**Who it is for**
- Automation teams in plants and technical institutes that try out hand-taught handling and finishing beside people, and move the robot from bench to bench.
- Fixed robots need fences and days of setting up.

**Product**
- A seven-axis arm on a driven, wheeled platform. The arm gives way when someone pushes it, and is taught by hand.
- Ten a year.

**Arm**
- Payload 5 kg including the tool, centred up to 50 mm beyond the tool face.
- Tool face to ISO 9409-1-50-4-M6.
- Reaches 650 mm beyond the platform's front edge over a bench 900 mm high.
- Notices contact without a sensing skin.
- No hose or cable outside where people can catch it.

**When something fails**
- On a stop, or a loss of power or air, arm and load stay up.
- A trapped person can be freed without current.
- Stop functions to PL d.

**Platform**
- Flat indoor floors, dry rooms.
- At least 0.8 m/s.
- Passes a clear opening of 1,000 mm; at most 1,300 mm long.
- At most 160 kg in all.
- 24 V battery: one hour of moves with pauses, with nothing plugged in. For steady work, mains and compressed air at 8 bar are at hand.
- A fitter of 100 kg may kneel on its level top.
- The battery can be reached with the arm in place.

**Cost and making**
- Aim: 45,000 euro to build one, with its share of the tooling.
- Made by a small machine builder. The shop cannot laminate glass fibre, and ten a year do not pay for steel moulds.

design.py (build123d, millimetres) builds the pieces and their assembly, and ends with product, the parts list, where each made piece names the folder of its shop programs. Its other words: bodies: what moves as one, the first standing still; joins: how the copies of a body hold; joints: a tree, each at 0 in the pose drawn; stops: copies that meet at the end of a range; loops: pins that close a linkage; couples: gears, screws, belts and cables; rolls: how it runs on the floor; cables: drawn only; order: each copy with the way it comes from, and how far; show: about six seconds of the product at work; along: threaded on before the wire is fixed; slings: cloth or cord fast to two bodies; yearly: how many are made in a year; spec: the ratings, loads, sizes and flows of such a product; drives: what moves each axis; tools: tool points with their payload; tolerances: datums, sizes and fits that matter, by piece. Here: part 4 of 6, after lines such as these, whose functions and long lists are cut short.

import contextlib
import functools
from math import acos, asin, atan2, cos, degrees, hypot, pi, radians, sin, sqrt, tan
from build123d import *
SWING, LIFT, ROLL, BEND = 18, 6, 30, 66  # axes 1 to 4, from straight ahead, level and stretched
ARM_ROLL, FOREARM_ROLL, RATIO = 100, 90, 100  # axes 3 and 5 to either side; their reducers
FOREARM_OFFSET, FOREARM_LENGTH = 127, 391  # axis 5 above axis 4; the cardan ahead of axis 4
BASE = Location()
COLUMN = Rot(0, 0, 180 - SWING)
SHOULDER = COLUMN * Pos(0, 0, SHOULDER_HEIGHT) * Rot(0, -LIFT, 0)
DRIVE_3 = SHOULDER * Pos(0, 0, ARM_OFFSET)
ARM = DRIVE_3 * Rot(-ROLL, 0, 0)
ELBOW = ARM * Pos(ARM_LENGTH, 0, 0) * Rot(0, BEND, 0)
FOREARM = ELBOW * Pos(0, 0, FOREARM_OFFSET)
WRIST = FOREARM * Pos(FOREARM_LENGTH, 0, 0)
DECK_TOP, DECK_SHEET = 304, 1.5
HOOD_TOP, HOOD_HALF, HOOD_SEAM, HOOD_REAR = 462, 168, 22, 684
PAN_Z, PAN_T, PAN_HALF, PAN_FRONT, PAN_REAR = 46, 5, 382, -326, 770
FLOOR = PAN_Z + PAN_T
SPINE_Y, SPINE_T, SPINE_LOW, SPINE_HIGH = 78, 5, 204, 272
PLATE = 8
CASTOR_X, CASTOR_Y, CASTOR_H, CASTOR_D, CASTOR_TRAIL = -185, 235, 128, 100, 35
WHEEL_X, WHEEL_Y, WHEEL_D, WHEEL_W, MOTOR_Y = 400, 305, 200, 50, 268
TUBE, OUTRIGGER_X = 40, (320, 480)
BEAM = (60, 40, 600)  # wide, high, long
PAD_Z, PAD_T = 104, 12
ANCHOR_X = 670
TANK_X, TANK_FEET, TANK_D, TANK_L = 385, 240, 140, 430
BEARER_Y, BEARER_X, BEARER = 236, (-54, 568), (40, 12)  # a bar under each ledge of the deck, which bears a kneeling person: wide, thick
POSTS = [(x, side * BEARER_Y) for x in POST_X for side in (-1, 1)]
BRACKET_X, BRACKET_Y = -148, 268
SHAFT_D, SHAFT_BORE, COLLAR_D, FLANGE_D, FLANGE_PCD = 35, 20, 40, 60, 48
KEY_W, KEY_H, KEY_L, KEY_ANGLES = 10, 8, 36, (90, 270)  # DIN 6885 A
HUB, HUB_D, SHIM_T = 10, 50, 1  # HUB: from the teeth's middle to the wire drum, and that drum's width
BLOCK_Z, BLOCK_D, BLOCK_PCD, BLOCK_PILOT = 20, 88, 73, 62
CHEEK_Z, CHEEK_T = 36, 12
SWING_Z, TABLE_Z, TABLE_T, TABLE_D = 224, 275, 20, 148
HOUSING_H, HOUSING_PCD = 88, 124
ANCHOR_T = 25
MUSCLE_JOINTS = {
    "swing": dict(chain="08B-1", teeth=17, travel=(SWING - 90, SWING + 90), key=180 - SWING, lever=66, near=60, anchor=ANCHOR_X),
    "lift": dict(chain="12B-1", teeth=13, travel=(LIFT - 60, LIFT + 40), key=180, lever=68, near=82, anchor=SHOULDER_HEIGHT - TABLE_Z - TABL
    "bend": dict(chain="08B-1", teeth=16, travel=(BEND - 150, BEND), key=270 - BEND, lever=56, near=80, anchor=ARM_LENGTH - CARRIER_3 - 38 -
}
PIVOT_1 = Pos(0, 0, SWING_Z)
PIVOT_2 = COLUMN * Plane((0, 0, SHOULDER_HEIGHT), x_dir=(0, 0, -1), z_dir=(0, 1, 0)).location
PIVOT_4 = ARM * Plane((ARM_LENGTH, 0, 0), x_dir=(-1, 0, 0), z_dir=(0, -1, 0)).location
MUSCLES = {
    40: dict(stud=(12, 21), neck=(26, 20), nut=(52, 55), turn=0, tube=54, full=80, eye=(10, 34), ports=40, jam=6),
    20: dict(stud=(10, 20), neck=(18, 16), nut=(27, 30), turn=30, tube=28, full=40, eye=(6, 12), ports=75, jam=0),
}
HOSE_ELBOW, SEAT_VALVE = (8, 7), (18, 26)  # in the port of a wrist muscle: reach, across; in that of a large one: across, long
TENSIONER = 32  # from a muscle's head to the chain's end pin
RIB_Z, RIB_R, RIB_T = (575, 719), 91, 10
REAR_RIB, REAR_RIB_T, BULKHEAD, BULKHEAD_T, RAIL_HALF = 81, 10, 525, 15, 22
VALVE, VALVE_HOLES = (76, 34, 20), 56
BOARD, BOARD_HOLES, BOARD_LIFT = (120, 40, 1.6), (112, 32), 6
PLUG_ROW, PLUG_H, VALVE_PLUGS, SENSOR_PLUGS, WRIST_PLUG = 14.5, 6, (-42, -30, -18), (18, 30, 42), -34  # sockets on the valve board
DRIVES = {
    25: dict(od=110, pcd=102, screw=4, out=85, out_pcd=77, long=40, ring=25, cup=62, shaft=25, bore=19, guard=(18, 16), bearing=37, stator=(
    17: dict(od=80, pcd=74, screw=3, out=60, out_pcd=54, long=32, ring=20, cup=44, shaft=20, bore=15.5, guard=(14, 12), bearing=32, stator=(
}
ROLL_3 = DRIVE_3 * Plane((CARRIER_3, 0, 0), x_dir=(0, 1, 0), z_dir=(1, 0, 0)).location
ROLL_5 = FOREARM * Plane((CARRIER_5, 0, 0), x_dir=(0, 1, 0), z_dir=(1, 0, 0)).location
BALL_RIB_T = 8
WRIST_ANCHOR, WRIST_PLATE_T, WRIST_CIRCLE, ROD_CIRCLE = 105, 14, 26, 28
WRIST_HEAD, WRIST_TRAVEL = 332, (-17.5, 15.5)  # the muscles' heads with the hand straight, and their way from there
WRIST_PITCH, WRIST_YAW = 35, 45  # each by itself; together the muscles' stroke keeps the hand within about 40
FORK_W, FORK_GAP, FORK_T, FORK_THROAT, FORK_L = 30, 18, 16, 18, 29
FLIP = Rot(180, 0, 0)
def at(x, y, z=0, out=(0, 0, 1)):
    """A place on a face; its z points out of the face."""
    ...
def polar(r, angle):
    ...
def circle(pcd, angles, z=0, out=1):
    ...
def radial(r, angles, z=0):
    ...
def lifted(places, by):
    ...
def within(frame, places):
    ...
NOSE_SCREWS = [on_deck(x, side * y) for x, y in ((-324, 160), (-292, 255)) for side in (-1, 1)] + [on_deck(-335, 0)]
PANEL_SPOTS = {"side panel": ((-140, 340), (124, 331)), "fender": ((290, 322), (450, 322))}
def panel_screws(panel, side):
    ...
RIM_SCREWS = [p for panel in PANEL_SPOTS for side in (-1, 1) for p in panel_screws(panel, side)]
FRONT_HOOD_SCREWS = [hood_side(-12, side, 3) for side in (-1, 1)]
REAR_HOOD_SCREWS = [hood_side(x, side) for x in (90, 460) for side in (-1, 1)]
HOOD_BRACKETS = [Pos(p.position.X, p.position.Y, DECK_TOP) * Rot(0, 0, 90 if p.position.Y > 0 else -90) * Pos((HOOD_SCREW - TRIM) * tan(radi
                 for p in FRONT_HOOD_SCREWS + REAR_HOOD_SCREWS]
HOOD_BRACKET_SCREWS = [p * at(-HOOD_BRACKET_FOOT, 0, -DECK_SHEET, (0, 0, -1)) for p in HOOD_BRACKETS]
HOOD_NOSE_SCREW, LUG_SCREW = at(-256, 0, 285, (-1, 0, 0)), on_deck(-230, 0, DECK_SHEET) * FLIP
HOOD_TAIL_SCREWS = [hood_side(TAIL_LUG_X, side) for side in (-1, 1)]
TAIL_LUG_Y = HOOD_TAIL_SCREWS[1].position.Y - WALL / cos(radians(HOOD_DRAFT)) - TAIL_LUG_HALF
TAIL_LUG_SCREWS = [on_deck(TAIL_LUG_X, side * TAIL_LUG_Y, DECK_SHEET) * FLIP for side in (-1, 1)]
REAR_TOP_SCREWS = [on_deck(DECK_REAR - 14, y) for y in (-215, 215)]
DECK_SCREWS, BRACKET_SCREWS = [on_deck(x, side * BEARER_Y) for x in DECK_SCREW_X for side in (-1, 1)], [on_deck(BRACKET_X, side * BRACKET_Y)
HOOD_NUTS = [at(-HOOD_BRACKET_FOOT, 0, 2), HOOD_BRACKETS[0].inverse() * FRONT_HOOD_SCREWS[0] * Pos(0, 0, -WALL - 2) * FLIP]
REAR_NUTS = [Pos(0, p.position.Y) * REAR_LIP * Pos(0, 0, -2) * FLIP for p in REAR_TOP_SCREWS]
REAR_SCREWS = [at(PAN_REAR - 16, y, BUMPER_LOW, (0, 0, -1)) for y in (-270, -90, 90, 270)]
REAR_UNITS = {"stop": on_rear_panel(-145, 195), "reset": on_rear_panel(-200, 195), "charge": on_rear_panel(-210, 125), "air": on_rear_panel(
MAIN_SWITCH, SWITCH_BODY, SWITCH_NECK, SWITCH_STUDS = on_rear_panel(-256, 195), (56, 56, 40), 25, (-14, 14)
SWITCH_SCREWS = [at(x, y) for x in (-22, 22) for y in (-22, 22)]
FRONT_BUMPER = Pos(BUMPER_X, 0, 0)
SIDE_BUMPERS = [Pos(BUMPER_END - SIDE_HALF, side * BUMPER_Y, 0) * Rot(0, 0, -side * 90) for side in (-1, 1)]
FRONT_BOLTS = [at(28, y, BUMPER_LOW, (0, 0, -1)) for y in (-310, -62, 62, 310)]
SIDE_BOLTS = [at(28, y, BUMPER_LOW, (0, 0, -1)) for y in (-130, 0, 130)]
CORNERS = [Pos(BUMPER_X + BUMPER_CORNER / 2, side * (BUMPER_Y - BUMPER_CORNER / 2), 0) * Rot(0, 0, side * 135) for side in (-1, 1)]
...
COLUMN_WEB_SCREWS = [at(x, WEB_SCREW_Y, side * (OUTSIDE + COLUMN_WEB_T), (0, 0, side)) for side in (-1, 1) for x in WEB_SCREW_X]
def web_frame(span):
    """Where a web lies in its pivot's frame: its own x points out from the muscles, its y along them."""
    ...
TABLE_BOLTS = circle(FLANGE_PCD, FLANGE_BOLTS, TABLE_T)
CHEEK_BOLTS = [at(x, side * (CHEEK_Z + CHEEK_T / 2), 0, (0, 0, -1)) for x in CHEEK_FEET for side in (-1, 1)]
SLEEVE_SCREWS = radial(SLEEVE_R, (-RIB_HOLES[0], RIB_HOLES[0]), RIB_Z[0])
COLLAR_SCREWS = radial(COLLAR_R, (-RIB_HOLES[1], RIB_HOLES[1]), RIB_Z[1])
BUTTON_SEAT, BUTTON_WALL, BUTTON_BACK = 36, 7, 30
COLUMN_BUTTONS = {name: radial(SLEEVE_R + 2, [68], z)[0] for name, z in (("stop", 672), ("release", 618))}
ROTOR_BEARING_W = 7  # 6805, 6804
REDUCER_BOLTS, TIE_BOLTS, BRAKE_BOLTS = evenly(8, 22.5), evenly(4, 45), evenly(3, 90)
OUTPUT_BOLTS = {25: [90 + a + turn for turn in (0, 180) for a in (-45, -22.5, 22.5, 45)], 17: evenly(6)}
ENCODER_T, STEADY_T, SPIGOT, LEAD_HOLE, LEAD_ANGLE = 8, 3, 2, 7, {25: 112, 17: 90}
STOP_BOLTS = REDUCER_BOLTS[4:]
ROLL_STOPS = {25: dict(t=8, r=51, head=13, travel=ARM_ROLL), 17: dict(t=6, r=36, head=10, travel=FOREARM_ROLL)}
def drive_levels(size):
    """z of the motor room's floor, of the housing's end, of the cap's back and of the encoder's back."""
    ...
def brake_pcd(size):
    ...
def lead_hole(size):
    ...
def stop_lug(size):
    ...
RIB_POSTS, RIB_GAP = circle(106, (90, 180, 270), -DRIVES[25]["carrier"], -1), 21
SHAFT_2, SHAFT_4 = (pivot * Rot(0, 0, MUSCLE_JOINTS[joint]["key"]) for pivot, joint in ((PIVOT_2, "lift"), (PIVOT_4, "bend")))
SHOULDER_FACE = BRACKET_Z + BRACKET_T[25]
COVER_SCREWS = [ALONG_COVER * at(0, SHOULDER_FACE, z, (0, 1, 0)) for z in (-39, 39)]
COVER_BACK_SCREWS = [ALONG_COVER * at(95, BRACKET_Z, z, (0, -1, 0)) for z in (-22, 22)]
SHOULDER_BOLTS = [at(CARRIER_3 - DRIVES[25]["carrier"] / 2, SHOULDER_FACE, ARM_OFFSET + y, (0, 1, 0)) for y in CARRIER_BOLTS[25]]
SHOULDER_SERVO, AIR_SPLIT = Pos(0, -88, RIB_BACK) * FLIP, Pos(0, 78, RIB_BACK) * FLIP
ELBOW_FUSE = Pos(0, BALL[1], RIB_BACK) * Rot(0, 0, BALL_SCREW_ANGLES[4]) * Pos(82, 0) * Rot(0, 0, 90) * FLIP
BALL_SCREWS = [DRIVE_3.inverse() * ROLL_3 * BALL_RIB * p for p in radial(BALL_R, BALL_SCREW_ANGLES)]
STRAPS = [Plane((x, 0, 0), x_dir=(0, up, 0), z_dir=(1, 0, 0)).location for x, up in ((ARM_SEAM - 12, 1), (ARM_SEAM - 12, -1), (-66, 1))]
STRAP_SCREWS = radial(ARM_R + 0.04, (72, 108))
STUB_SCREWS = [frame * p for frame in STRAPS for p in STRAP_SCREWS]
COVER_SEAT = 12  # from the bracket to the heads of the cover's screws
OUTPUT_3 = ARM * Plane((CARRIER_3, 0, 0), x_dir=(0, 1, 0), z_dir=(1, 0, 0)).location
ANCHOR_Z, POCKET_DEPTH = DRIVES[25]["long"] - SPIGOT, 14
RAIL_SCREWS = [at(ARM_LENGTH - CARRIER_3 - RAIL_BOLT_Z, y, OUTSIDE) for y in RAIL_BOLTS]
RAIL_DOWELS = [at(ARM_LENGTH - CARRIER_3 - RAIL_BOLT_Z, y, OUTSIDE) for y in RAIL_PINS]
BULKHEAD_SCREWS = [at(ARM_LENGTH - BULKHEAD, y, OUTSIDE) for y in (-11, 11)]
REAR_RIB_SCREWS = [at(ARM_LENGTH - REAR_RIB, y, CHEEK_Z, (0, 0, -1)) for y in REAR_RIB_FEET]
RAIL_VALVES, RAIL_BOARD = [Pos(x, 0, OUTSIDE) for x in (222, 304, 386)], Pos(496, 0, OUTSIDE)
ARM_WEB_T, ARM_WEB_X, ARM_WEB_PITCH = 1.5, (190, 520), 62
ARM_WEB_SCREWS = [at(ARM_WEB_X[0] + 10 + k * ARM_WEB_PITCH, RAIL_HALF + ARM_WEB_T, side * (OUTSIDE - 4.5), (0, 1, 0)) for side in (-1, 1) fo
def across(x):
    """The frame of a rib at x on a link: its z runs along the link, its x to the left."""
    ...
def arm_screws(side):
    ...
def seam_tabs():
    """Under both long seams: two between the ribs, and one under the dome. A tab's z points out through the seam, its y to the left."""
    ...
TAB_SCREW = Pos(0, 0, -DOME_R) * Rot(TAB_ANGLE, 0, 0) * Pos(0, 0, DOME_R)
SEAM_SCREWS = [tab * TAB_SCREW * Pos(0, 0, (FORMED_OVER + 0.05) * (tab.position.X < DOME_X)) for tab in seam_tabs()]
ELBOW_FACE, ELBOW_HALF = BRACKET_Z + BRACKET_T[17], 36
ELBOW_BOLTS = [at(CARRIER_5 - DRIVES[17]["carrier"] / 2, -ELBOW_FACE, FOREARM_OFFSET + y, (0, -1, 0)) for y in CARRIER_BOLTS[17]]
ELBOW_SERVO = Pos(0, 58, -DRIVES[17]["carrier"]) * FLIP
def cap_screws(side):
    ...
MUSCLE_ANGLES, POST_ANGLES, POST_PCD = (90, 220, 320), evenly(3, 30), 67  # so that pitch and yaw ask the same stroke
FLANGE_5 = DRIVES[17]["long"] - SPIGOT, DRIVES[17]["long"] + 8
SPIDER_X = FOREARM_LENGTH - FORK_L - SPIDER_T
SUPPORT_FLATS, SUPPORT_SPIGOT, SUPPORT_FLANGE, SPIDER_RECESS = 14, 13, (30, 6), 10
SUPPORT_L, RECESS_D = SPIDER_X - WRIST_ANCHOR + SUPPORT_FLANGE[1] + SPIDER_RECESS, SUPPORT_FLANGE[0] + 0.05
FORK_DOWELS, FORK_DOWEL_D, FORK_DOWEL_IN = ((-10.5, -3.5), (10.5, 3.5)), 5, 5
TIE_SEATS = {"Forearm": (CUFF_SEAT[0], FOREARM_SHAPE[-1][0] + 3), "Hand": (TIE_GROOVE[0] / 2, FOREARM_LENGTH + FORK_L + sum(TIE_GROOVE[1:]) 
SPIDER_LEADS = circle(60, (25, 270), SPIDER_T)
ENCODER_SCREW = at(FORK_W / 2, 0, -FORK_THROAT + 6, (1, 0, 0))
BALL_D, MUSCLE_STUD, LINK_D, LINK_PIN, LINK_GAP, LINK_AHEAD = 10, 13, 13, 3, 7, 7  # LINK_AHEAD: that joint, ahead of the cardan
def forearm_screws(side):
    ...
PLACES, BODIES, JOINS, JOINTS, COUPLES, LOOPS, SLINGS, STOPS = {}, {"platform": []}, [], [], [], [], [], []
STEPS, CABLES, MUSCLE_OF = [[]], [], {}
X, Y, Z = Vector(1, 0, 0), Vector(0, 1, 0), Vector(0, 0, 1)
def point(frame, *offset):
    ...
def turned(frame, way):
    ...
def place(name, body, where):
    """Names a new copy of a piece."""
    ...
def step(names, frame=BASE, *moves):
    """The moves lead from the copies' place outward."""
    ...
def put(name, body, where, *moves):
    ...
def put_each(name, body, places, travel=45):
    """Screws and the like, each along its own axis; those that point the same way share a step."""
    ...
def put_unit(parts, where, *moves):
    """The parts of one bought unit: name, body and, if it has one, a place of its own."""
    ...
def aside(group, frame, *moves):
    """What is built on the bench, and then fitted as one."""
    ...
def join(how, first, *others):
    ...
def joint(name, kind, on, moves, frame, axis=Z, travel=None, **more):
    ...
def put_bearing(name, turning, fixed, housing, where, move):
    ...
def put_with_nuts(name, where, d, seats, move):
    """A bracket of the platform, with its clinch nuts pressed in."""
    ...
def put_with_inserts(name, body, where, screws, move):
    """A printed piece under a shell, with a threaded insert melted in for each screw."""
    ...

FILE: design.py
def put_well_nuts(screws):
    put_each("Well nut", "platform", lifted(screws, -DECK_SHEET), 20)


def put_valve(body, where):
    put("Valve", body, where, 30 * Z)
    put_each("Spine valve screw" if body == "platform" else "Valve screw", body, lifted(within(where, VALVE_SCREWS), -4))


def put_board(body, where):
    put_each("Board spacer", body, within(where, BOARD_POSTS), 20)
    put("Valve board", body, where * Pos(0, 0, BOARD_LIFT), 30 * Z)
    put_each("Board screw", body, lifted(within(where, BOARD_POSTS), BOARD_LIFT + BOARD[2]), 20)


def put_servo(body, where):
    put("Servo drive", body, where, 30 * Z)
    put_each("Servo screw", body, within(where, SERVO_HOLES), 25)


def put_muscle(name, bore, tube, body, foot, long, *moves):
    """A muscle that stands on foot, long from there to the end of its head. Its head is a body of its own."""
    m, kind, head = MUSCLES[bore], "Muscle" if bore == 40 else "Wrist muscle", foot * Pos(0, 0, long)
    with aside(name, foot, *moves):
        parts = put_unit([(f"{kind} foot", body), (f"{tube} membrane", body, foot * Pos(0, 0, m["neck"][1] + m["nut"][1])),
                          (f"{tube} membrane end", name, head * Pos(0, 0, -m["nut"][1])), (f"{kind} head", name, head)], foot)
        if m["jam"]:
            put("Jam nut", body, foot * FLIP, 25 * Z)
        else:
            put("Pressure sensor", body, foot * muscle_port(bore, 1), 20 * Z)
    if m["jam"]:  # screwed in bare, and locked where its ports are free
        for part, side in (("Pressure sensor", 1), ("Seat valve", -1)):
            step([place(part, body, foot * muscle_port(bore, side))], foot, Vector(polar(7, side * m["ports"])), 58 * X)
    else:  # its stud passes through the anchor, so it need not turn
        put("Foot nut", body, foot * Pos(0, 0, -WRIST_PLATE_T) * FLIP, 15 * Z)
    join("crimp", parts[0], parts[1])  # the union nuts squeeze the tube onto a cone
    join("crimp", parts[3], parts[2])
    MUSCLE_OF[name] = dict(by=[parts[0], parts[3]], foot=foot, head=head, body=body)
    return head


def put_muscle_pair(axis, pivot, body, *moves):
    shoulder = MUSCLE_JOINTS[axis]["anchor"] - MUSCLES[40]["jam"]
    for side, name in ((1, f"{axis} muscle A"), (-1, f"{axis} muscle B")):
        foot = pivot * Plane((shoulder, side * sprocket_r(axis), 0), x_dir=Z if axis == "swing" else side * Y, z_dir=-X).location
        head = put_muscle(name, 40, axis.title(), body, foot, shoulder - head_x(axis, side), *moves)
        joint(name, "slide", body, name, head, Z, sorted(side * feed(axis) * a for a in MUSCLE_JOINTS[axis]["travel"]))


def stop_side(axis, pivot):
    """The pivot's frame, with z toward its stop plate."""
    return pivot * FLIP if axis == "swing" else pivot


def put_chain(axis, pivot, fixed, turning, sprocket):
    c = chain_of(axis)
    for side, name in ((1, f"{axis} muscle A"), (-1, f"{axis} muscle B")):
        eye = pivot * Plane((head_x(axis, side) - TENSIONER, side * sprocket_r(axis), 0), x_dir=Z, z_dir=X).location
        with aside(f"{name} tensioner", pivot, -30 * X, 60 * Z if axis == "swing" else 80 * side * Y):
            put("Lift chain anchor" if axis == "lift" else "Chain anchor", name, eye)
            put("Tensioner nut", name, eye * Pos(0, 0, TENSIONER - 5), 40 * Z)
        COUPLES.append({"follows": name, "drive": axis, "ratio": side * feed(axis), "cable": True})
        pin = pivot * Pos(*rollers(axis)[0 if side > 0 else -1])
        CABLES.append({"d": c["roller"], "finish": "blackened steel",
                       "through": [[turning, point(pin, c["roller"] / 2, 0, 0), turned(pivot, X)], [name, point(eye, 0, 0, -c["plate"][1] / 2), turned(pivot, X)]]})
    chain = place(f"{axis.title()} chain", turning, pivot)
    STEPS[-1].append({"put": [chain], "in_place": "wound"})
    join("linked", chain, sprocket)  # it lies in the teeth, where its guard keeps it
    put(f"{axis.title()} chain guard", fixed, stop_side(axis, pivot), -30 * Z if axis == "swing" else -90 * X)
    put_each("Guard screw" if axis == "swing" else "Guard tapping screw", fixed, within(stop_side(axis, pivot), guard_screws(axis)), 50 if axis == "lift" else 35)


def note_stops(axis, travel, pairs):
    STOPS.extend({"joint": axis, "at": end, "between": list(pair)} for end, pair in zip(travel, pairs))


def put_sprocket(axis, body, pivot, shaft, move):
    """With its stop lever, which is welded to the hub in a jig; in the middle of the travel it points away from the muscles."""
    middle = stop_side(axis, pivot * Rot(0, 0, 180 - sum(MUSCLE_JOINTS[axis]["travel"]) / 2))
    name, z = STOP_LEVERS[axis]
    with aside(f"{axis} sprocket", shaft, move):
        sprocket = put(f"{axis.title()} sprocket", body, stop_side(axis, shaft))
        lever = put(name, body, middle * Pos(0, 0, z), 20 * Z)
    join("weld", sprocket, lever)
    return sprocket, lever


def put_stop_plate(axis, body, pivot, housing, *moves):
    """Its dowel holes are reamed together with those of the housing."""
    side = stop_side(axis, pivot)
    pad, bolt = ("Swing buffer", "Block screw") if axis == "swing" else ("Stop pad", "Stop screw")
    with aside(f"{axis} stop plate", side, *moves):
        stop = put(f"{axis.title()} stop plate", body, side)
        pads = [put(pad, body, side * p, -20 * X) for p in pad_places(axis)]
    join("glue", stop, *pads)
    put_each(bolt, body, within(side, stop_screws(axis, STOP_FACES[axis])), 25)
    for pin in put_each("Stop dowel", body, lifted(within(side, stop_dowels(axis)), -STOP_T - STOP_DOWEL_DEPTH), 25):
        join("press", pin, stop, housing)
    return pads


def put_keys(body, shaft):
    for angle in KEY_ANGLES:
        put("Key", body, shaft * Rot(0, 0, angle), 6 * X, -140 * Z)


def put_locknut(body, face):
    put("Nut shim", body, face, 15 * Z)
    put("Locknut", body, face * Pos(0, 0, SHIM_T), 20 * Z)


def put_drum(axis, body, where, move):
    """Its screw points away from the sensor, so that the wire still lies on it at the end of the joint's travel."""
    with aside(f"{axis} drum", where, move):
        put("Wire drum", body, where)
        put("Wire screw", body, where * WIRE_SCREW, 10 * Z)


def put_shaft(name, body, where, profile):
    join("press", put(name, body, where), put("Flange dowel", body, where * flange_dowel(profile[-3][1] - DOWEL_DEPTH), 25 * Z))


def put_pivot(axis, pivot, shaft, fixed, turning):
    """Shaft, sprocket, brake and bearing blocks of axis 2 or 4. It gives the sprocket and its lever."""
    put_shaft("Pivot shaft", turning, shaft, PIVOT_SHAFT)
    with aside(f"{axis} flange block", pivot, -90 * Z):
        housing = put("Bearing block", fixed, pivot)
        put_bearing("Pivot bearing", turning, fixed, housing, pivot * Pos(0, 0, BLOCK_Z), -20 * Z)
        if axis == "bend":
            pads = put_stop_plate(axis, fixed, pivot, housing, -20 * Z)
            put_draw_wire(fixed, pivot * DRAW_WIRE)
    put("Shim", turning, shaft * Pos(0, 0, BLOCK_Z - SHIM_T), -65 * Z)
    put_keys(turning, shaft)
    sprocket, lever = put_sprocket(axis, turning, pivot, shaft, -65 * Z)
    if axis == "bend":
        note_stops(axis, MUSCLE_JOINTS[axis]["travel"], [(lever, pad) for pad in pads])
    with aside(f"{axis} brake", pivot, -40 * Z):
        put_unit([(f"{axis.title()} brake", fixed), (f"{axis.title()} brake rotor", turning, shaft * FLIP)], pivot * FLIP)
        put("Wire screw", turning, shaft * FLIP * ROTOR_WIRE_SCREW, 10 * Z)
    with aside(f"{axis} nut block", pivot, -30 * Z):
        housing = put("Bearing block" if axis == "lift" else "Brake sleeve", fixed, pivot * FLIP)
        put_bearing("Pivot bearing", turning, fixed, housing, pivot * FLIP * Pos(0, 0, BLOCK_Z), -20 * Z)
    put_locknut(turning, shaft * FLIP * Pos(0, 0, BLOCK_Z + BEARING_W))
    return sprocket, lever


def put_lift_stop(cheek, lever):
    """Its dowel holes are reamed together with those of the cheek."""
    with aside("lift stop plate", PIVOT_2, -30 * Z):
        stop = put("Lift stop plate", "column", PIVOT_2)
        buffers = [put(f"{end} buffer", "column", PIVOT_2 * p, -15 * X) for end, p in zip(BUFFERS, pad_places("lift"))]
        put_draw_wire("column", PIVOT_2 * DRAW_WIRE)
    join("glue", stop, *buffers)
    put_each("Block screw", "column", within(PIVOT_2, lift_stop_bolts(OUTSIDE - 5.5)))
    for pin in put_each("Rail dowel", "column", within(PIVOT_2, lift_stop_dowels(OUTSIDE - 2 * CHEEK_T)), 30):
        join("press", pin, stop, cheek)
    note_stops("lift", MUSCLE_JOINTS["lift"]["travel"], [(lever, buffer) for buffer in buffers])


def put_webs(name, body, pivot, span, screws):
    for side in within(pivot, FRONT_AND_REAR):
        put(name, body, side * web_frame(span), 80 * X)
        put_each(f"{name} screw", body, within(side, screws), 60 if body == "upper arm" else 20)


def put_block_screws(body, side):
    put_each("Block screw", body, within(side, circle(BLOCK_PCD, BLOCK_BOLTS, OUTSIDE - 5.5)))


def put_draw_wire(body, seat):
    put("Draw wire sensor", body, seat, 30 * Z)
    put_each("Draw wire screw", body, within(seat, DRAW_WIRE_SCREWS), 40)


def put_roll_drive(size, link, carrier, frame, output, fixed, turning):
    d, (floor, end, back, last), rotor = DRIVES[size], drive_levels(size), f"{link.lower()} rotor"
    housing = put(f"{link} motor housing", fixed, frame)
    put_bearing(f"{link} rotor bearing", rotor, fixed, housing, frame * Pos(0, 0, floor), -55 * Z)
    join("glue", housing, put(f"{link} stator", fixed, frame, -45 * Z))
    join("press", housing, put(f"{link} seal", fixed, frame, 15 * Z), put("Lead bush", fixed, frame * lead_hole(size), 15 * Z))
    with aside(rotor, frame, -110 * Z):
        shaft = put(f"{link} rotor shaft", rotor, frame)
        join("glue", shaft, put(f"{link} rotor", rotor, frame, -80 * Z))
    with aside(f"{link.lower()} motor cap", frame, -60 * Z):
        cap = put(f"{link} motor cap", fixed, frame)
        put_bearing(f"{link} rotor bearing", rotor, fixed, cap, frame * Pos(0, 0, end + SPIGOT - ROTOR_BEARING_W), 15 * Z)
    put(carrier, fixed, frame, 65 * Z)
    put_each(f"{link} tie screw", fixed, within(frame, circle(d["case"][1], TIE_BOLTS, back, -1)), 70)
    _, _, spline, generator = put_unit([(f"{link} flexspline", fixed), (f"{link} output bearing", fixed), (f"{link} circular spline", turning, output), (f"{link} wave generator", rotor)], frame, 45 * Z)
    join("press", shaft, generator)
    put_each(f"{link} reducer screw", fixed, within(frame, circle(d["pcd"], [a for a in REDUCER_BOLTS if a not in STOP_BOLTS], d["ring"])), 55)
    put(f"{link} roll stop", fixed, frame * Pos(0, 0, d["ring"]), 25 * Z)
    put_each(f"{link} stop screw", fixed, within(frame, circle(d["pcd"], STOP_BOLTS, d["ring"] + ROLL_STOPS[size]["t"])), 55)
    if d["brake"]:
        join("press", shaft, put_unit([("Brake", fixed), ("Brake disc", rotor)], frame, -40 * Z)[1])
    join("glue", shaft, put_unit([(f"{link} encoder", fixed), (f"{link} encoder ring", rotor)], frame, -20 * Z)[1])
    with aside(f"{link.lower()} tube steady", frame, -20 * Z):
        join("press", put(f"{link} tube steady", fixed, frame), put(f"{link} steady bush", fixed, frame, -10 * Z))
    put_each("Brake screw" if d["brake"] else "Encoder screw", fixed, within(frame, circle(brake_pcd(size), BRAKE_BOLTS, last - STEADY_T, -1)), 50)
    joint(rotor, "hinge", fixed, rotor, frame)
    COUPLES.append({"follows": rotor, "drive": f"{link.lower()} roll", "ratio": RATIO, "between": [generator, spline], "unit": True})


SIDES = {-1: "left", 1: "right"}  # of the platform, which faces -x


def assemble_chassis():
    pan = put("Floor pan", "platform", BASE)
    spines = [put("Spine", "platform", Pos(0, y, 0), 240 * Z) for y in (-2 * SPINE_Y - SPINE_T, 0)]
    join("weld", pan, *spines)
    cross_members = [put("Column pad", "platform", Pos(0, 0, PAD_Z), 120 * Z), put("Head tray", "platform", TRAY, 100 * Z),
                     put("Muscle anchor", "platform", Pos(0, 0, SWING_Z) * across(ANCHOR_X), 100 * Y)]
    with aside("castor beam", BASE, 80 * Z):
        cross_members.append(put("Castor beam", "platform", Pos(CASTOR_X, 0, BEAM_TOP - BEAM[1] / 2)))
        join("weld", cross_members[-1], *[put("Castor pad", "platform", Pos(CASTOR_X, side * CASTOR_Y, CASTOR_H), -20 * Z) for side in SIDES])
        join("weld", cross_members[-1], *[put_with_nuts("Deck bracket", Pos(0, side * BRACKET_Y), 5, [DECK_NUT], 20 * Z) for side in SIDES])
    for side, spine in zip(SIDES, spines):
        tubes = [put("Outrigger", "platform", Pos(x, side * (MOTOR_Y - OUTRIGGER_L / 2), FLOOR + TUBE / 2), 240 * Z) for x in OUTRIGGER_X]
        join("weld", spine, *cross_members, *tubes)
        join("weld", put("Motor plate", "platform", wheel_frame(side), 120 * Y), pan, *tubes)
    for side in SIDES:
        join("weld", put("Tank bearer", "platform", Pos(TANK_X + side * TANK_FEET / 2, 0, SPINE_HIGH), 30 * Z), *spines)


def wheel_frame(side):
    return Plane((WHEEL_X, side * MOTOR_Y, WHEEL_D / 2), x_dir=-side * X, z_dir=side * Y).location


def assemble_running_gear():
    for side, name in SIDES.items():
        seat, hub = Pos(CASTOR_X, side * CASTOR_Y, CASTOR_H), wheel_frame(side)
        axle = seat * at(CASTOR_TRAIL, 0, CASTOR_D / 2 - CASTOR_H, -Y)
        put_unit([("Castor plate", "platform"), ("Castor fork", f"{name} castor"), ("Castor wheel", f"{name} castor wheel", axle)], seat, -100 * Z)
        put_each("Castor bolt", "platform", within(seat, CASTOR_BOLTS), 130)
        joint(f"{name} castor", "hinge", "platform", f"{name} castor", seat)
        joint(f"{name} castor wheel", "hinge", f"{name} castor", f"{name} castor wheel", axle)
        put_unit([("Wheel motor", "platform"), ("Wheel shaft", f"{name} wheel")], hub, -7 * Z, 230 * Y)
        put_each("Motor bolt", "platform", within(hub, MOTOR_BOLTS), 100)
        join("glue", *put_unit([("Drive wheel", f"{name} wheel"), ("Drive tyre", f"{name} wheel")], hub * Pos(0, 0, HUB_Z), 80 * Z))
        put("Hub washer", f"{name} wheel", hub * Pos(0, 0, HUB_Z + WHEEL_W / 2), 30 * Z)
        put("Hub screw", f"{name} wheel", hub * Pos(0, 0, HUB_Z + WHEEL_W / 2 + 3), 45 * Z)
        joint(f"{name} wheel", "hinge", "platform", f"{name} wheel", hub, -side * Z)


def assemble_swing():
    shaft, housing = PIVOT_1 * Rot(0, 0, MUSCLE_JOINTS["swing"]["key"]), Pos(0, 0, PAD_Z + PAD_T)
    put_muscle_pair("swing", PIVOT_1, "platform", 600 * Z)
    with aside("swing unit", BASE, 180 * Z):
        put_shaft("Swing shaft", "column", shaft, SWING_SHAFT)
        put_keys("column", shaft)
        put_drum("swing", "column", shaft * Pos(0, 0, HUB) * Rot(0, 0, 180), -145 * Z)
        sprocket, lever = put_sprocket("swing", "column", PIVOT_1, shaft, -135 * Z)
        put("Shim", "column", shaft * Pos(0, 0, -2 * HUB), -110 * Z)
        with aside("swing housing", BASE, -115 * Z):
            case = put("Swing housing", "platform", housing)
            put_bearing("Swing bearing", "column", "platform", case, housing * Pos(0, 0, HOUSING_H - SWING_BEARING[2]), 25 * Z)
            put("Bearing spacer", "column", housing * Pos(0, 0, SWING_BEARING[2]), -80 * Z)
            put_bearing("Swing bearing", "column", "platform", case, housing, -25 * Z)
        put_locknut("column", shaft * Pos(0, 0, SWING_FOOT) * FLIP)
    put_each("Housing bolt", "platform", within(housing, HOUSING_BOLTS), 180)
    pads = put_stop_plate("swing", "platform", PIVOT_1, case, 25 * X, -100 * Z)
    note_stops("swing", MUSCLE_JOINTS["swing"]["travel"], [(lever, pad) for pad in pads[::-1]])
    with aside("swing sensor", BASE, 200 * Z):
        put_with_nuts("Sensor bracket", BASE, 4, SENSOR_NUTS, 20 * Z)
        put_draw_wire("platform", SENSOR_SEAT)
    put_each("Unit screw", "platform", SENSOR_BRACKET_SCREWS, 200)
    put_chain("swing", PIVOT_1, "platform", "column", sprocket)
    joint("swing", "hinge", "platform", "column", PIVOT_1, Z, MUSCLE_JOINTS["swing"]["travel"])


def assemble_supply():
    for (unit, (*_, where)), name in zip(UNITS.items(), ("Battery", "Compressor", "Service unit", "Computer", "Fuse block", "Contactor", "Safety relay", "Converter", "Main fuse",
                                                         "Charge fuse", "Drive fuse block", "Stop receiver", "Precharge relay", "Range monitor", "Compressor relay", "Air inlet")):
        put(name, "platform", where, 240 * Z)
        put_each("Unit screw", "platform", within(where, feet(unit)), 240)
    for valve, servo in zip(SWING_VALVES, WHEEL_SERVOS):
        put_valve("platform", valve)
        put_servo("platform", servo)
    put_board("platform", BASE_BOARD)
    tank = Pos(TANK_X, 0, SPINE_HIGH + PLATE)
    put("Air tank", "platform", tank, 30 * Z)
    put_each("Tank bolt", "platform", within(tank, TANK_BOLTS), 13)
    put_each("Range sensor", "platform", SONARS, 160)
    put_each("Sensor screw", "platform", [p * s for p in SONARS for s in SONAR_SCREWS], 160)


def assemble_body():
    for corner in CORNERS:
        put("Bumper corner", "platform", corner, 60 * X)
    put_each("Corner screw", "platform", [p * s for p in CORNERS for s in CORNER_SCREWS], 25)
    for name, frame, bolts in [("Front bumper", FRONT_BUMPER, FRONT_BOLTS)] + [("Side bumper", p, SIDE_BOLTS) for p in SIDE_BUMPERS]:
        put(name, "platform", frame, -60 * X)
        put_each("Pan screw", "platform", within(frame, bolts), 20)
    with aside("rear panel", BASE, 120 * X):
        join("press", put("Rear panel", "platform", BASE), *put_each("Clinch nut M4", "platform", REAR_NUTS, 8))
        for name, where in zip(("Stop button", "Reset button", "Charge socket", "Air coupling", "Drain cock"), REAR_UNITS.values()):
            put(name, "platform", where, 55 * Z)
            put("Panel nut", "platform", where * Pos(0, 0, -2) * FLIP, 50 * Z)
        put("Main switch", "platform", MAIN_SWITCH, -40 * Z)
        put_each("Hood screw", "platform", within(MAIN_SWITCH, SWITCH_SCREWS), 20)
    put_each("Pan screw", "platform", REAR_SCREWS, 20)
    put_each("Deck post", "platform", [Pos(x, y, FLOOR) for x, y in POSTS], 240)
    put_each("Post screw", "platform", [at(x, y, PAN_Z, -Z) for x, y in POSTS], 25)
    for seat in [Pos(0, side * BEARER_Y, FLOOR + POST_L) for side in SIDES]:
        put("Deck bearer", "platform", seat, 60 * Z)
        put_each("Bearer screw", "platform", lifted(within(seat, BEARER_SCREWS), -5.5), 25)
    # For service, side panels and fenders come off sideways while deck and arm stay on: battery and fuses lie behind the left ones,
    # filter, regulator, compressor and computer behind the right ones
    for seat, (side, kind) in zip(ANGLES, [(side, kind) for side in SIDES for kind in PANEL_SPOTS]):
        name = f"{SIDES[side].title()} {kind}"
        with aside(name.lower(), BASE, 150 * side * Y):
            panel = put(name, "platform", BASE)
            put_well_nuts(panel_screws(kind, side))
            join("glue", panel, put_with_nuts("Panel angle", seat, 5, ANGLE_NUTS, 100 * Y))
    put_each("Angle screw", "platform", [p * s for p in ANGLES for s in ANGLE_SCREWS], 20)
    with aside("deck", BASE, 350 * Z):
        put("Nose", "platform", BASE)
        put_well_nuts(NOSE_SCREWS)
        deck = put("Deck", "platform", BASE, 120 * Z)
        put_each("Panel screw", "platform", NOSE_SCREWS, 20)
        for seat in HOOD_BRACKETS:
            put_with_nuts("Hood bracket", seat, 4, HOOD_NUTS, 20 * Z)
        put_each("Hood screw", "platform", HOOD_BRACKET_SCREWS, 20)
        put("Hood lug", "platform", BASE, 30 * Z)
        put_each("Tail lug", "platform", [Pos(0, side * TAIL_LUG_Y) for side in SIDES], 30)
        put_each("Tapping screw", "platform", [LUG_SCREW] + TAIL_LUG_SCREWS, 15)
        join("glue", deck, put("Front trim", "platform", BASE, 90 * Z), put("Rear trim", "platform", BASE, 50 * Z))
    put_each("Deck screw", "platform", DECK_SCREWS, 20)
    put_each("Pan screw", "platform", BRACKET_SCREWS, 20)
    put_each("Hood screw", "platform", REAR_TOP_SCREWS, 20)
    put_each("Panel screw", "platform", RIM_SCREWS, 20)
    for side, frame, seat in zip(SIDES, CORNERS, COWL_SCREWS):
        step([place(f"{SIDES[side].title()} corner cowl", "platform", BASE)], frame, 70 * X)
        put("Tapping screw", "platform", frame * seat, 15 * Z)


COLUMN_BACK = COLUMN * Rot(0, 0, 180)


def assemble_column():
    table = COLUMN * Pos(0, 0, TABLE_Z)
    with aside("column", BASE, 200 * Z):
        sprocket, lever = put_pivot("lift", PIVOT_2, SHAFT_2, "column", "shoulder")
        for name, side, turn in (("left", PIVOT_2, 0), ("right", PIVOT_2 * FLIP, 180)):
            with aside(f"{name} cheek", side, 100 * Z):
                cheek = put("Column cheek", "column", side)
                for z in RIB_Z:
                    put("Sleeve rib", "column", COLUMN * Rot(0, 0, turn) * Pos(0, 0, z), 30 * Y)
                put_each("Rib screw", "column", lifted(within(side, RIB_SCREWS), -RIB_SUNK), 30)
                put_valve("column", side * LIFT_VALVE)
                if name == "left":
                    put_board("column", side * COLUMN_BOARD)
                    put_lift_stop(cheek, lever)
                else:
                    put("Brake valve", "column", side * BRAKE_VALVE, 30 * Z)
                    put_each("Split screw", "column", within(side * BRAKE_VALVE, BRAKE_VALVE_SCREWS), 25)
            put_block_screws("column", side)
        put_each("Block screw", "column", within(PIVOT_2 * FLIP, brake_bolts("lift", OUTSIDE - 5.5)))
        put("Turntable", "column", table, -30 * Z)
        put_each("Cheek bolt", "column", within(table, CHEEK_BOLTS))
    step([place("Flange bolt", "column", p) for p in lifted(within(table, TABLE_BOLTS), -7)], COLUMN, 45 * Z, 110 * X)
    put_muscle_pair("lift", PIVOT_2, "column", 22 * Z, 85 * X)
    put_chain("lift", PIVOT_2, "column", "shoulder", sprocket)
    for side in within(PIVOT_2, FRONT_AND_REAR):
        put("Head tie", "column", side, 40 * Y)
        put_each("Rib screw", "column", within(side, HEAD_TIE_SCREWS), 25)
    put_webs("Column web", "column", PIVOT_2, COLUMN_WEB_X, COLUMN_WEB_SCREWS)
    put("Head front", "column", COLUMN, 120 * X)
    put("Head back", "column", COLUMN, -120 * X)
    put("Sleeve half", "column", COLUMN, 120 * X)
    with aside("sleeve back", COLUMN_BACK, 120 * X):
        put("Sleeve back", "column", COLUMN_BACK)
        for name, seat in zip(("Column stop button", "Release button"), within(COLUMN_BACK, COLUMN_BUTTONS.values())):
            put(name, "column", seat, 40 * Z)
            put("Panel nut", "column", seat * Pos(0, 0, -BUTTON_WALL) * FLIP, 30 * Z)
    for half in (COLUMN, COLUMN_BACK):
        put_each("Sleeve screw", "column", within(half, SLEEVE_SCREWS), 20)
        put_each("Collar screw", "column", within(half, COLLAR_SCREWS), 25)
    hood = put("Rear hood", "platform", BASE, 700 * X)
    put_each("Hood screw", "platform", REAR_HOOD_SCREWS, 20)
    put_each("Tapping screw", "platform", HOOD_TAIL_SCREWS, 15)
    join("glue", hood, *[put("Seam trim", "platform", p, 70 * Y) for p in (BASE, Pos(2 * HOOD_SEAM, 0) * Rot(0, 0, 180))])
    put("Front hood", "platform", BASE, -300 * X)
    put_each("Hood screw", "platform", FRONT_HOOD_SCREWS, 20)
    put("Tapping screw", "platform", HOOD_NOSE_SCREW, 15 * Z)
    joint("lift", "hinge", "column", "shoulder", PIVOT_2, Z, MUSCLE_JOINTS["lift"]["travel"])


def put_arm_drive():
    put_roll_drive(25, "Arm", "Shoulder carrier", ROLL_3, OUTPUT_3, "shoulder", "upper arm")
    put_each("Rib spacer", "shoulder", within(ROLL_3, RIB_POSTS), 70)
    with aside("ball rib", ROLL_3, -80 * Z):
        put("Ball rib", "shoulder", ROLL_3)
        put_servo("shoulder", ROLL_3 * SHOULDER_SERVO)
        put("Air split", "shoulder", ROLL_3 * AIR_SPLIT, 20 * Z)
        put("Elbow fuse", "shoulder", ROLL_3 * ELBOW_FUSE, 20 * Z)
        put_each("Split screw", "shoulder", within(ROLL_3, lifted([AIR_SPLIT, ELBOW_FUSE], 11)), 25)
    put_each("Ball rib screw", "shoulder", lifted(within(ROLL_3, RIB_POSTS), RIB_GAP + BALL_RIB_T), 60)
    with aside("arm anchor", OUTPUT_3, 160 * Z):
        join("glue", put("Arm anchor", "upper arm", OUTPUT_3), put("Arm guard tube", "upper arm", OUTPUT_3, -25 * Z))
        put("Arm stop lug", "upper arm", OUTPUT_3 * stop_lug(25), 25 * Z)
    put_each("Arm output screw", "upper arm", within(OUTPUT_3, circle(DRIVES[25]["out_pcd"], OUTPUT_BOLTS[25], ANCHOR_Z + ANCHOR_T - 8)))

def put_arm_frame():
    put_muscle_pair("bend", PIVOT_4, "upper arm", 40 * Z)
    rails = []
    with aside("arm frame", ARM, 820 * X):
        sprocket, _ = put_pivot("bend", PIVOT_4, SHAFT_4, "upper arm", "elbow")
        for name, side, valves in (("right", PIVOT_4, RAIL_VALVES[:2]), ("left", PIVOT_4 * FLIP, RAIL_VALVES)):
            with aside(f"{name} rail", side, 120 * Z):
                rails.append(put("Arm rail", "upper arm", side))
                put("Rear rib", "upper arm", ARM * across(REAR_RIB) * Rot(0, 0, 180 * (name == "right")), 30 * X)
                put_each("Rear rib screw", "upper arm", lifted(within(side, REAR_RIB_SCREWS), -5.5))
                for valve in valves:
                    put_valve("upper arm", side * valve)
                put_board("upper arm", side * RAIL_BOARD)
                if name == "right":
                    put("Front bulkhead", "upper arm", ARM * across(BULKHEAD), 100 * X)
                    put_each("Bulkhead screw", "upper arm", lifted(within(side, BULKHEAD_SCREWS), -5.5))
            put_block_screws("upper arm", side)
        put_each("Bulkhead screw", "upper arm", lifted(within(PIVOT_4 * FLIP, BULKHEAD_SCREWS), -5.5))
    put_each("Rail screw", "upper arm", [side * p for side in (PIVOT_4, PIVOT_4 * FLIP) for p in lifted(RAIL_SCREWS, -6.5)])
    for rail, side in zip(rails, (PIVOT_4, PIVOT_4 * FLIP)):
        for pin in put_each("Rail dowel", "upper arm", lifted(within(side, RAIL_DOWELS), -2 * CHEEK_T), 30):
            join("press", pin, rail, "Arm anchor-1")
    put_chain("bend", PIVOT_4, "upper arm", "elbow", sprocket)
    put_webs("Arm web", "upper arm", PIVOT_4, ARM_WEB_X, ARM_WEB_SCREWS)


def assemble_arm():
    with aside("shoulder bracket", SHOULDER, 80 * Y):
        put("Shoulder bracket", "shoulder", SHOULDER)
        put("Cover back", "shoulder", SHOULDER, -40 * Y)
        put_each("Cover screw", "shoulder", lifted(within(SHOULDER, COVER_BACK_SCREWS), COVER_SEAT))
    put_each("Shoulder flange bolt", "shoulder", within(SHAFT_2, circle(FLANGE_PCD, FLANGE_BOLTS, SHOULDER_FACE)))
    with aside("upper arm", ROLL_3, -5 * X, 250 * Y):
        put_arm_drive()
        put_arm_frame()
        with aside("left arm shell", ARM, 100 * Y):
            join("glue", put("Left arm shell", "upper arm", ARM), *[put_with_inserts("Seam tab", "upper arm", ARM * tab, [TAB_SCREW], -10 * Z) for tab in seam_tabs()])
        put("Right arm shell", "upper arm", ARM, -100 * Y)
        put("Elbow dome", "upper arm", ARM, -100 * Y)
        put_each("Shell screw", "upper arm", within(ARM, arm_screws(1) + arm_screws(-1)), 15)
        put_each("Seam screw", "upper arm", within(ARM, SEAM_SCREWS), 12)
    put_each("Carrier bolt", "shoulder", within(SHOULDER, SHOULDER_BOLTS))
    with aside("right ball shell", DRIVE_3, -150 * Y):
        put("Right ball shell", "shoulder", DRIVE_3)
        for seat in STRAPS:
            put_with_inserts("Seam strap", "shoulder", DRIVE_3 * seat, STRAP_SCREWS, -20 * Y)
        put_each("Seam screw", "shoulder", within(DRIVE_3, [p for p in STUB_SCREWS if p.position.Y < 0]), 15)
    put("Left ball shell", "shoulder", DRIVE_3, 150 * Y)
    put_each("Seam screw", "shoulder", within(DRIVE_3, [p for p in STUB_SCREWS if p.position.Y > 0]), 12)
    put_each("Shell screw", "shoulder", within(DRIVE_3, BALL_SCREWS), 15)
    put("Shoulder cover", "shoulder", SHOULDER, 90 * Y)
    put_each("Cover screw", "shoulder", lifted(within(SHOULDER, COVER_SCREWS), COVER_SEAT))
    joint("arm roll", "hinge", "shoulder", "upper arm", ROLL_3, Z, (ROLL - ARM_ROLL, ROLL + ARM_ROLL))
    note_stops("arm roll", JOINTS[-1]["range"], [("Arm stop lug-1", "Arm roll stop-1")] * 2)
    joint("bend", "hinge", "upper arm", "elbow", PIVOT_4, Z, MUSCLE_JOINTS["bend"]["travel"])


def assemble_elbow():
    with aside("elbow bracket", ELBOW, -30 * Y):
        join("glue", put("Elbow bracket", "elbow", ELBOW), put("Cheek back", "elbow", ELBOW, 20 * Y))
    put_each("Flange bolt", "elbow", within(SHAFT_4, circle(FLANGE_PCD, FLANGE_BOLTS, ELBOW_FACE)))
    with aside("forearm drive", ROLL_5, 5 * X, 130 * Y):
        put_roll_drive(17, "Forearm", "Elbow carrier", ROLL_5, ROLL_5, "elbow", "forearm")
        put_servo("elbow", ROLL_5 * ELBOW_SERVO)
        with aside("forearm flange", ROLL_5, 115 * Z):
            join("glue", put("Forearm flange", "forearm", ROLL_5), put("Forearm guard tube", "forearm", ROLL_5, -20 * Z))
            put("Forearm stop lug", "forearm", ROLL_5 * stop_lug(17), 20 * Z)
        put_each("Forearm output screw", "forearm", within(ROLL_5, circle(DRIVES[17]["out_pcd"], OUTPUT_BOLTS[17], FLANGE_5[1])), 25)
    put_each("Elbow bolt", "elbow", lifted(within(ELBOW, ELBOW_BOLTS), -6), 25)
    joint("forearm roll", "hinge", "elbow", "forearm", ROLL_5, Z, (-FOREARM_ROLL, FOREARM_ROLL))
    note_stops("forearm roll", JOINTS[-1]["range"], [("Forearm stop lug-1", "Forearm roll stop-1")] * 2)


def put_dowels(name, body, frame, foot, *into):
    """The pair that clocks a fork or a flange of the wrist."""
    for pin in put_each(name, body, [frame * Pos(x, y) * foot for x, y in FORK_DOWELS], 20):
        join("press", pin, *into)


def put_fork(axis, body, fork, screw):
    name = put(f"{axis} fork", body, fork, 20 * Z)
    put(screw, body, fork * Pos(0, 0, -FORK_THROAT - 6.5), 65 * Z)
    join("press", name, *put_each(f"{axis} bush", body, within(fork, radial(FORK_GAP / 2, (0, 180))), 12))


def put_pin(axis, cross, body, fork):
    pin = put(f"{axis} pin", "cross", fork * across(-FORK_W / 2), 35 * Z)
    join("glue" if axis == "Pitch" else "press", cross, pin)  # the pitch pin's retaining compound sets once the yaw pin has lined it up
    join("glue", pin, put_unit([("Wrist encoder", body), ("Encoder magnet", "cross")], fork * across(FORK_W / 2), 35 * Z)[1])
    put("Board screw", body, fork * ENCODER_SCREW * Pos(0, 0, 1.5), 7 * Z)


def assemble_forearm():
    anchor, spider, cardan = (FOREARM * across(x) for x in (WRIST_ANCHOR, SPIDER_X, FOREARM_LENGTH))
    hand_fork, flange = cardan * Rot(0, 0, -90) * FLIP, cardan * Pos(0, 0, FORK_L)
    put_each("Anchor spacer", "forearm", within(ROLL_5, circle(POST_PCD, POST_ANGLES, FLANGE_5[1])), 20)
    with aside("wrist anchor", anchor, 40 * Z):
        disc, foot = put("Wrist anchor", "forearm", anchor), anchor * Pos(0, 0, -SUPPORT_FLANGE[1])
        with aside("wrist support", anchor, 20 * Z):
            bar = put("Wrist support", "forearm", foot)
            flanges = [put("Support flange", "forearm", foot * Pos(0, 0, z), way * 15 * Z) for z, way in ((0, -1), (SUPPORT_L - SUPPORT_FLANGE[1], 1))]
        join("weld", bar, *flanges)
        put("Support screw", "forearm", anchor * Pos(0, 0, -WRIST_PLATE_T) * FLIP, 35 * Z)
        put_dowels("Support dowel", "forearm", anchor, FLIP, disc, flanges[0])
        heads = [put_muscle(f"wrist muscle {k}", 20, "Wrist", "forearm", anchor * Rot(0, 0, a) * Pos(WRIST_CIRCLE, 0), WRIST_HEAD - WRIST_ANCHOR, 20.5 * Z, 45 * X) for k, a in enumerate(MUSCLE_ANGLES, 1)]
    put_each("Spacer screw", "forearm", within(anchor, circle(POST_PCD, POST_ANGLES)), 60)
    with aside("spider", spider, 20 * Z):
        disc = put("Wrist spider", "forearm", spider)
        join("press", disc, *put_each("Lead bush", "forearm", within(spider, SPIDER_LEADS), 15))
    put_dowels("Support dowel", "forearm", spider, Pos(0, 0, SPIDER_RECESS - SUPPORT_FLANGE[1]), disc, flanges[1])
    put_fork("Pitch", "forearm", cardan, "Fork screw")
    cross = put("Cardan cross", "cross", cardan, 25 * Z)
    put_pin("Pitch", cross, "forearm", cardan)
    for k, (head, angle) in enumerate(zip(heads, MUSCLE_ANGLES), 1):
        muscle, rod, knuckle, stud = f"wrist muscle {k}", f"pull rod {k}", f"link cross {k}", flange * Rot(0, 0, angle) * Pos(ROD_CIRCLE, 0) * FLIP
        ball, pins = Vector(point(head, 0, 0, MUSCLE_STUD)), Vector(point(stud, 0, 0, FORK_L - LINK_AHEAD))
        link = Plane(ball, x_dir=Vector(turned(stud, Y)).cross(pins - ball), z_dir=pins - ball).location
        middle = stud * Pos(0, 0, FORK_L - LINK_AHEAD)
        put_unit([("Muscle stud", muscle), ("Pull rod", rod, link), ("Link cross", knuckle, middle), ("Hand stud", "hand", stud)], head, 130 * Z)
        joint(muscle, "slide", "forearm", muscle, head, Z, WRIST_TRAVEL)
        joint(rod, "ball", muscle, rod, link, Z, (-20, 20))
        joint(knuckle, "hinge", rod, knuckle, middle, Y, (-45, 45))
        LOOPS.extend({"between": [knuckle, "hand"], "at": point(middle, ear * (LINK_GAP + LINK_D) / 4, 0, 0), "axis": turned(middle, X)} for ear in (1, -1))
    with aside("hand", cardan, 50 * Z):
        put_dowels("Fork dowel", "hand", hand_fork, Pos(0, 0, -FORK_L - FORK_DOWEL_IN), put("Tool flange", "hand", flange))
        put_fork("Yaw", "hand", hand_fork, "Hand screw")
    put_pin("Yaw", cross, "hand", hand_fork)
    for side, name in ((1, "Left"), (-1, "Right")):
        put(f"{name} forearm shell", "forearm", FOREARM, 70 * side * Y)
        put_each("Shell screw", "forearm", within(FOREARM, forearm_screws(side)), 15)
    for side, name in ((-1, "Right"), (1, "Left")):
        put(f"{name} elbow cap", "elbow", FOREARM, 130 * side * Y)
        put_each("Cover screw", "elbow", within(FOREARM, cap_screws(side)), 70)
    cuff = put("Wrist cuff", "forearm", FOREARM * across(0), 70 * Z)
    SLINGS.append([cuff, "forearm", "hand"])
    for seat, (_, x) in TIE_SEATS.items():
        tie = place(f"{seat} cuff tie", seat.lower(), FOREARM * across(x))
        STEPS[-1].append({"put": [tie], "in_place": "tied"})
        join("tie", tie, cuff)
    joint("wrist pitch", "hinge", "forearm", "cross", WRIST, Y, (-WRIST_PITCH, WRIST_PITCH))
    joint("wrist yaw", "hinge", "cross", "hand", WRIST, Z, (-WRIST_YAW, WRIST_YAW))


def depth(body):
    """How many joints lie between a body and the platform."""
    return next((1 + depth(j["on"]) for j in JOINTS if j["moves"] == body), 0)


def copies(name, piece):
    return [where * piece for where in PLACES[name]]


for stage in (assemble_chassis, assemble_running_gear, assemble_swing, assemble_supply, assemble_body, assemble_column, assemble_arm, assemble_elbow, assemble_forearm):
    stage()


# ==== Cables and hoses
HOSE, LEAD, POWER, BUS = "#2a6fd0 plastic", "grey plastic", "#e06a10 plastic", "#6a3d9a plastic"
BEND_R = 3.2  # in diameters


def end(body, frame, offset, way):
    """Where a line is plugged in, and the way it leaves."""
    return body, Vector(point(frame, *offset)), Vector(turned(frame, way))


def via(body, frame, *corners):
    return [(body, Vector(point(frame, *c))) for c in corners]


def line(d, finish, start, *legs):
    """From one end to the other, straight between its corners and rounded at them."""
    *legs, stop = legs
    corners = [start[:2], (start[0], start[1] + start[2] * BEND_R * d), *[c for leg in legs for c in leg], (stop[0], stop[1] + stop[2] * BEND_R * d), stop[:2]]
    runs = [b - a for (_, a), (_, b) in zip(corners, corners[1:])]
    needs = [0, *[BEND_R * d * tan(radians(u.get_angle(v) / 2)) for u, v in zip(runs, runs[1:])], 0]
    through = [(*start[:2], runs[0])]
    for k, (body, corner) in list(enumerate(corners))[1:-1]:
        back = 0.98 * needs[k] * min(1, *[runs[i].length / (needs[i] + needs[i + 1] + 0.01) for i in (k - 1, k)])
        before, after = runs[k - 1].normalized(), runs[k].normalized()
        through += [(body, corner - before * back, before), (body, corner + after * back, after)] if back > 0.3 else [(body, corner, after)]
    through.append((*stop[:2], runs[-1]))
    CABLES.append({"d": d, "finish": finish, "through": [[body, [round(c, 2) for c in p], [round(c, 4) for c in way.normalized()]] for body, p, way in through]})


def on_copy(name, number, offset, way=Z):
    return end(next(body for body, names in BODIES.items() if f"{name}-{number}" in names), PLACES[name][number - 1], offset, way)


def terminal(unit, along):
    return end("platform", UNITS[unit][3], (along, terminal_row(unit), UNITS[unit][2]), Z)


def stud(unit, number):
    return end("platform", UNITS[unit][3], (STUDS[unit][number], -terminal_row(unit), UNITS[unit][2]), Z)


def switch_stud(number):
    return end("platform", MAIN_SWITCH, (SWITCH_STUDS[number], 0, -SWITCH_BACK - 14), -Z)


def behind_panel(unit):
    return end("platform", REAR_UNITS[unit], (0, 0, -PANEL_BACK), -Z)


def behind_sleeve(button, angle):
    """The leads and hoses of these leave at the side, at that angle from straight down."""
    seat = COLUMN_BACK * COLUMN_BUTTONS[button]
    down = Plane(seat.position, x_dir=-Z, z_dir=turned(seat, Z)).location
    return end("column", down * Rot(0, 0, angle), (9, 0, 6 - BUTTON_BACK), X)


def brake_valve(way, high=5.5):
    reach = BRAKE_VALVE_SIZE[0] / 2 if high < BRAKE_VALVE_SIZE[2] else 9
    return on_copy("Brake valve", 1, (way.X * reach, way.Y * BRAKE_VALVE_SIZE[1] / 2, high), way)


def brake_tee(axis, side):
    return on_copy(f"{axis.title()} brake", 1, tuple((brake_port(axis) * Pos(0, 7 * side)).position), side * Y)


def torque_off(number, way):
    """A servo drive's two safety inputs."""
    return on_copy("Servo drive", number, (way * (SERVO[0] / 2 - 8), 0, 8), way * X)


def sonar(number, side):
    return on_copy("Range sensor", number, (13, 12 * side, 20), X)


def servo(number, along, row):
    return on_copy("Servo drive", number, (along, 12 * row, SERVO[2]))


def supply(valve, way):
    return on_copy("Valve", valve, (17 * way, 2 - VALVE[1] / 2, 7), way * X)


def outlet(valve, way):
    return on_copy("Valve", valve, (9 * way, VALVE[1] / 2 - 2, 7), way * X)


def solenoid(valve, way):
    return on_copy("Valve", valve, (8 * way, 0, VALVE[2] + 2), way * X)


def socket(board, along, row):
    return on_copy("Valve board", board, (along, row * PLUG_ROW, BOARD[2] + PLUG_H))


def bus(board, way):
    return on_copy("Valve board", board, (way * BOARD[0] / 2, 0, BOARD[2] + 3.5), way * X)


def inlet(muscle, bore=40):
    body, port = MUSCLE_OF[muscle]["body"], MUSCLE_OF[muscle]["foot"] * muscle_port(bore, -1)
    return end(body, port * SEAT_INLET, (0, 0, 0), Z) if bore == 40 else end(body, port, (0, -HOSE_ELBOW[1] / 2, HOSE_ELBOW[0]), -Y)


def seat_coil(number, along=12):
    """One two-core lead serves both seat valves of a joint, from one to the other."""
    return on_copy("Seat valve", number, (SEAT_VALVE[0] / 2, 0, along), X)


def elbow_fuse(way):
    return on_copy("Elbow fuse", 1, (12 * way, 0, 11))


def sensor(number):
    return on_copy("Pressure sensor", number, (0, 0, 13))


def wrist_sensor(number, way):
    """The leads of these leave at the side. One cable serves all five sensors of the wrist, from one to the next."""
    return end("forearm", MUSCLE_OF[f"wrist muscle {number}"]["foot"], tuple((muscle_port(20, 1) * Pos(0, 0, 9.5)).position + 4.5 * way), way)


def winding(body, frame, size):
    return end(body, frame * lead_hole(size), (0, 0, (DRIVES[size]["stator"][0] - DRIVES[size]["case"][0]) / 2 - 2.5), Z)


def potentiometer(number):
    return on_copy("Draw wire sensor", number, (14, 0, 18), X)


DRUMS = [("column", PLACES["Wire drum"][0] * Pos(0, 0, HUB / 2))] + [(body, PLACES[f"{axis} brake rotor"][0] * Pos(0, 0, ROTOR_WIRE_SCREW.position.Z)) for body, axis in (("shoulder", "Lift"), ("elbow", "Bend"))]
for number, (drum, middle) in enumerate(DRUMS, 1):  # the draw wires, each round its drum to its screw
    body, mouth, _ = on_copy("Draw wire sensor", number, (-17, 9, 21), -X)
    seen, r = (middle.inverse() * Pos(mouth)).position, DRUM_R + 0.35
    meets = round(degrees(atan2(seen.Y, seen.X) + acos(r / hypot(seen.X, seen.Y)))) % 360
    wrap = [middle * Rot(0, 0, a) * Pos(r, 0) for a in (*range(meets, 340, 25), 353.5)]
    CABLES.append({"d": 0.6, "finish": "stainless steel", "through": [[body, list(mouth), list((wrap[0].position - mouth).normalized())], *[[drum, point(p), turned(p, Y)] for p in wrap]]})
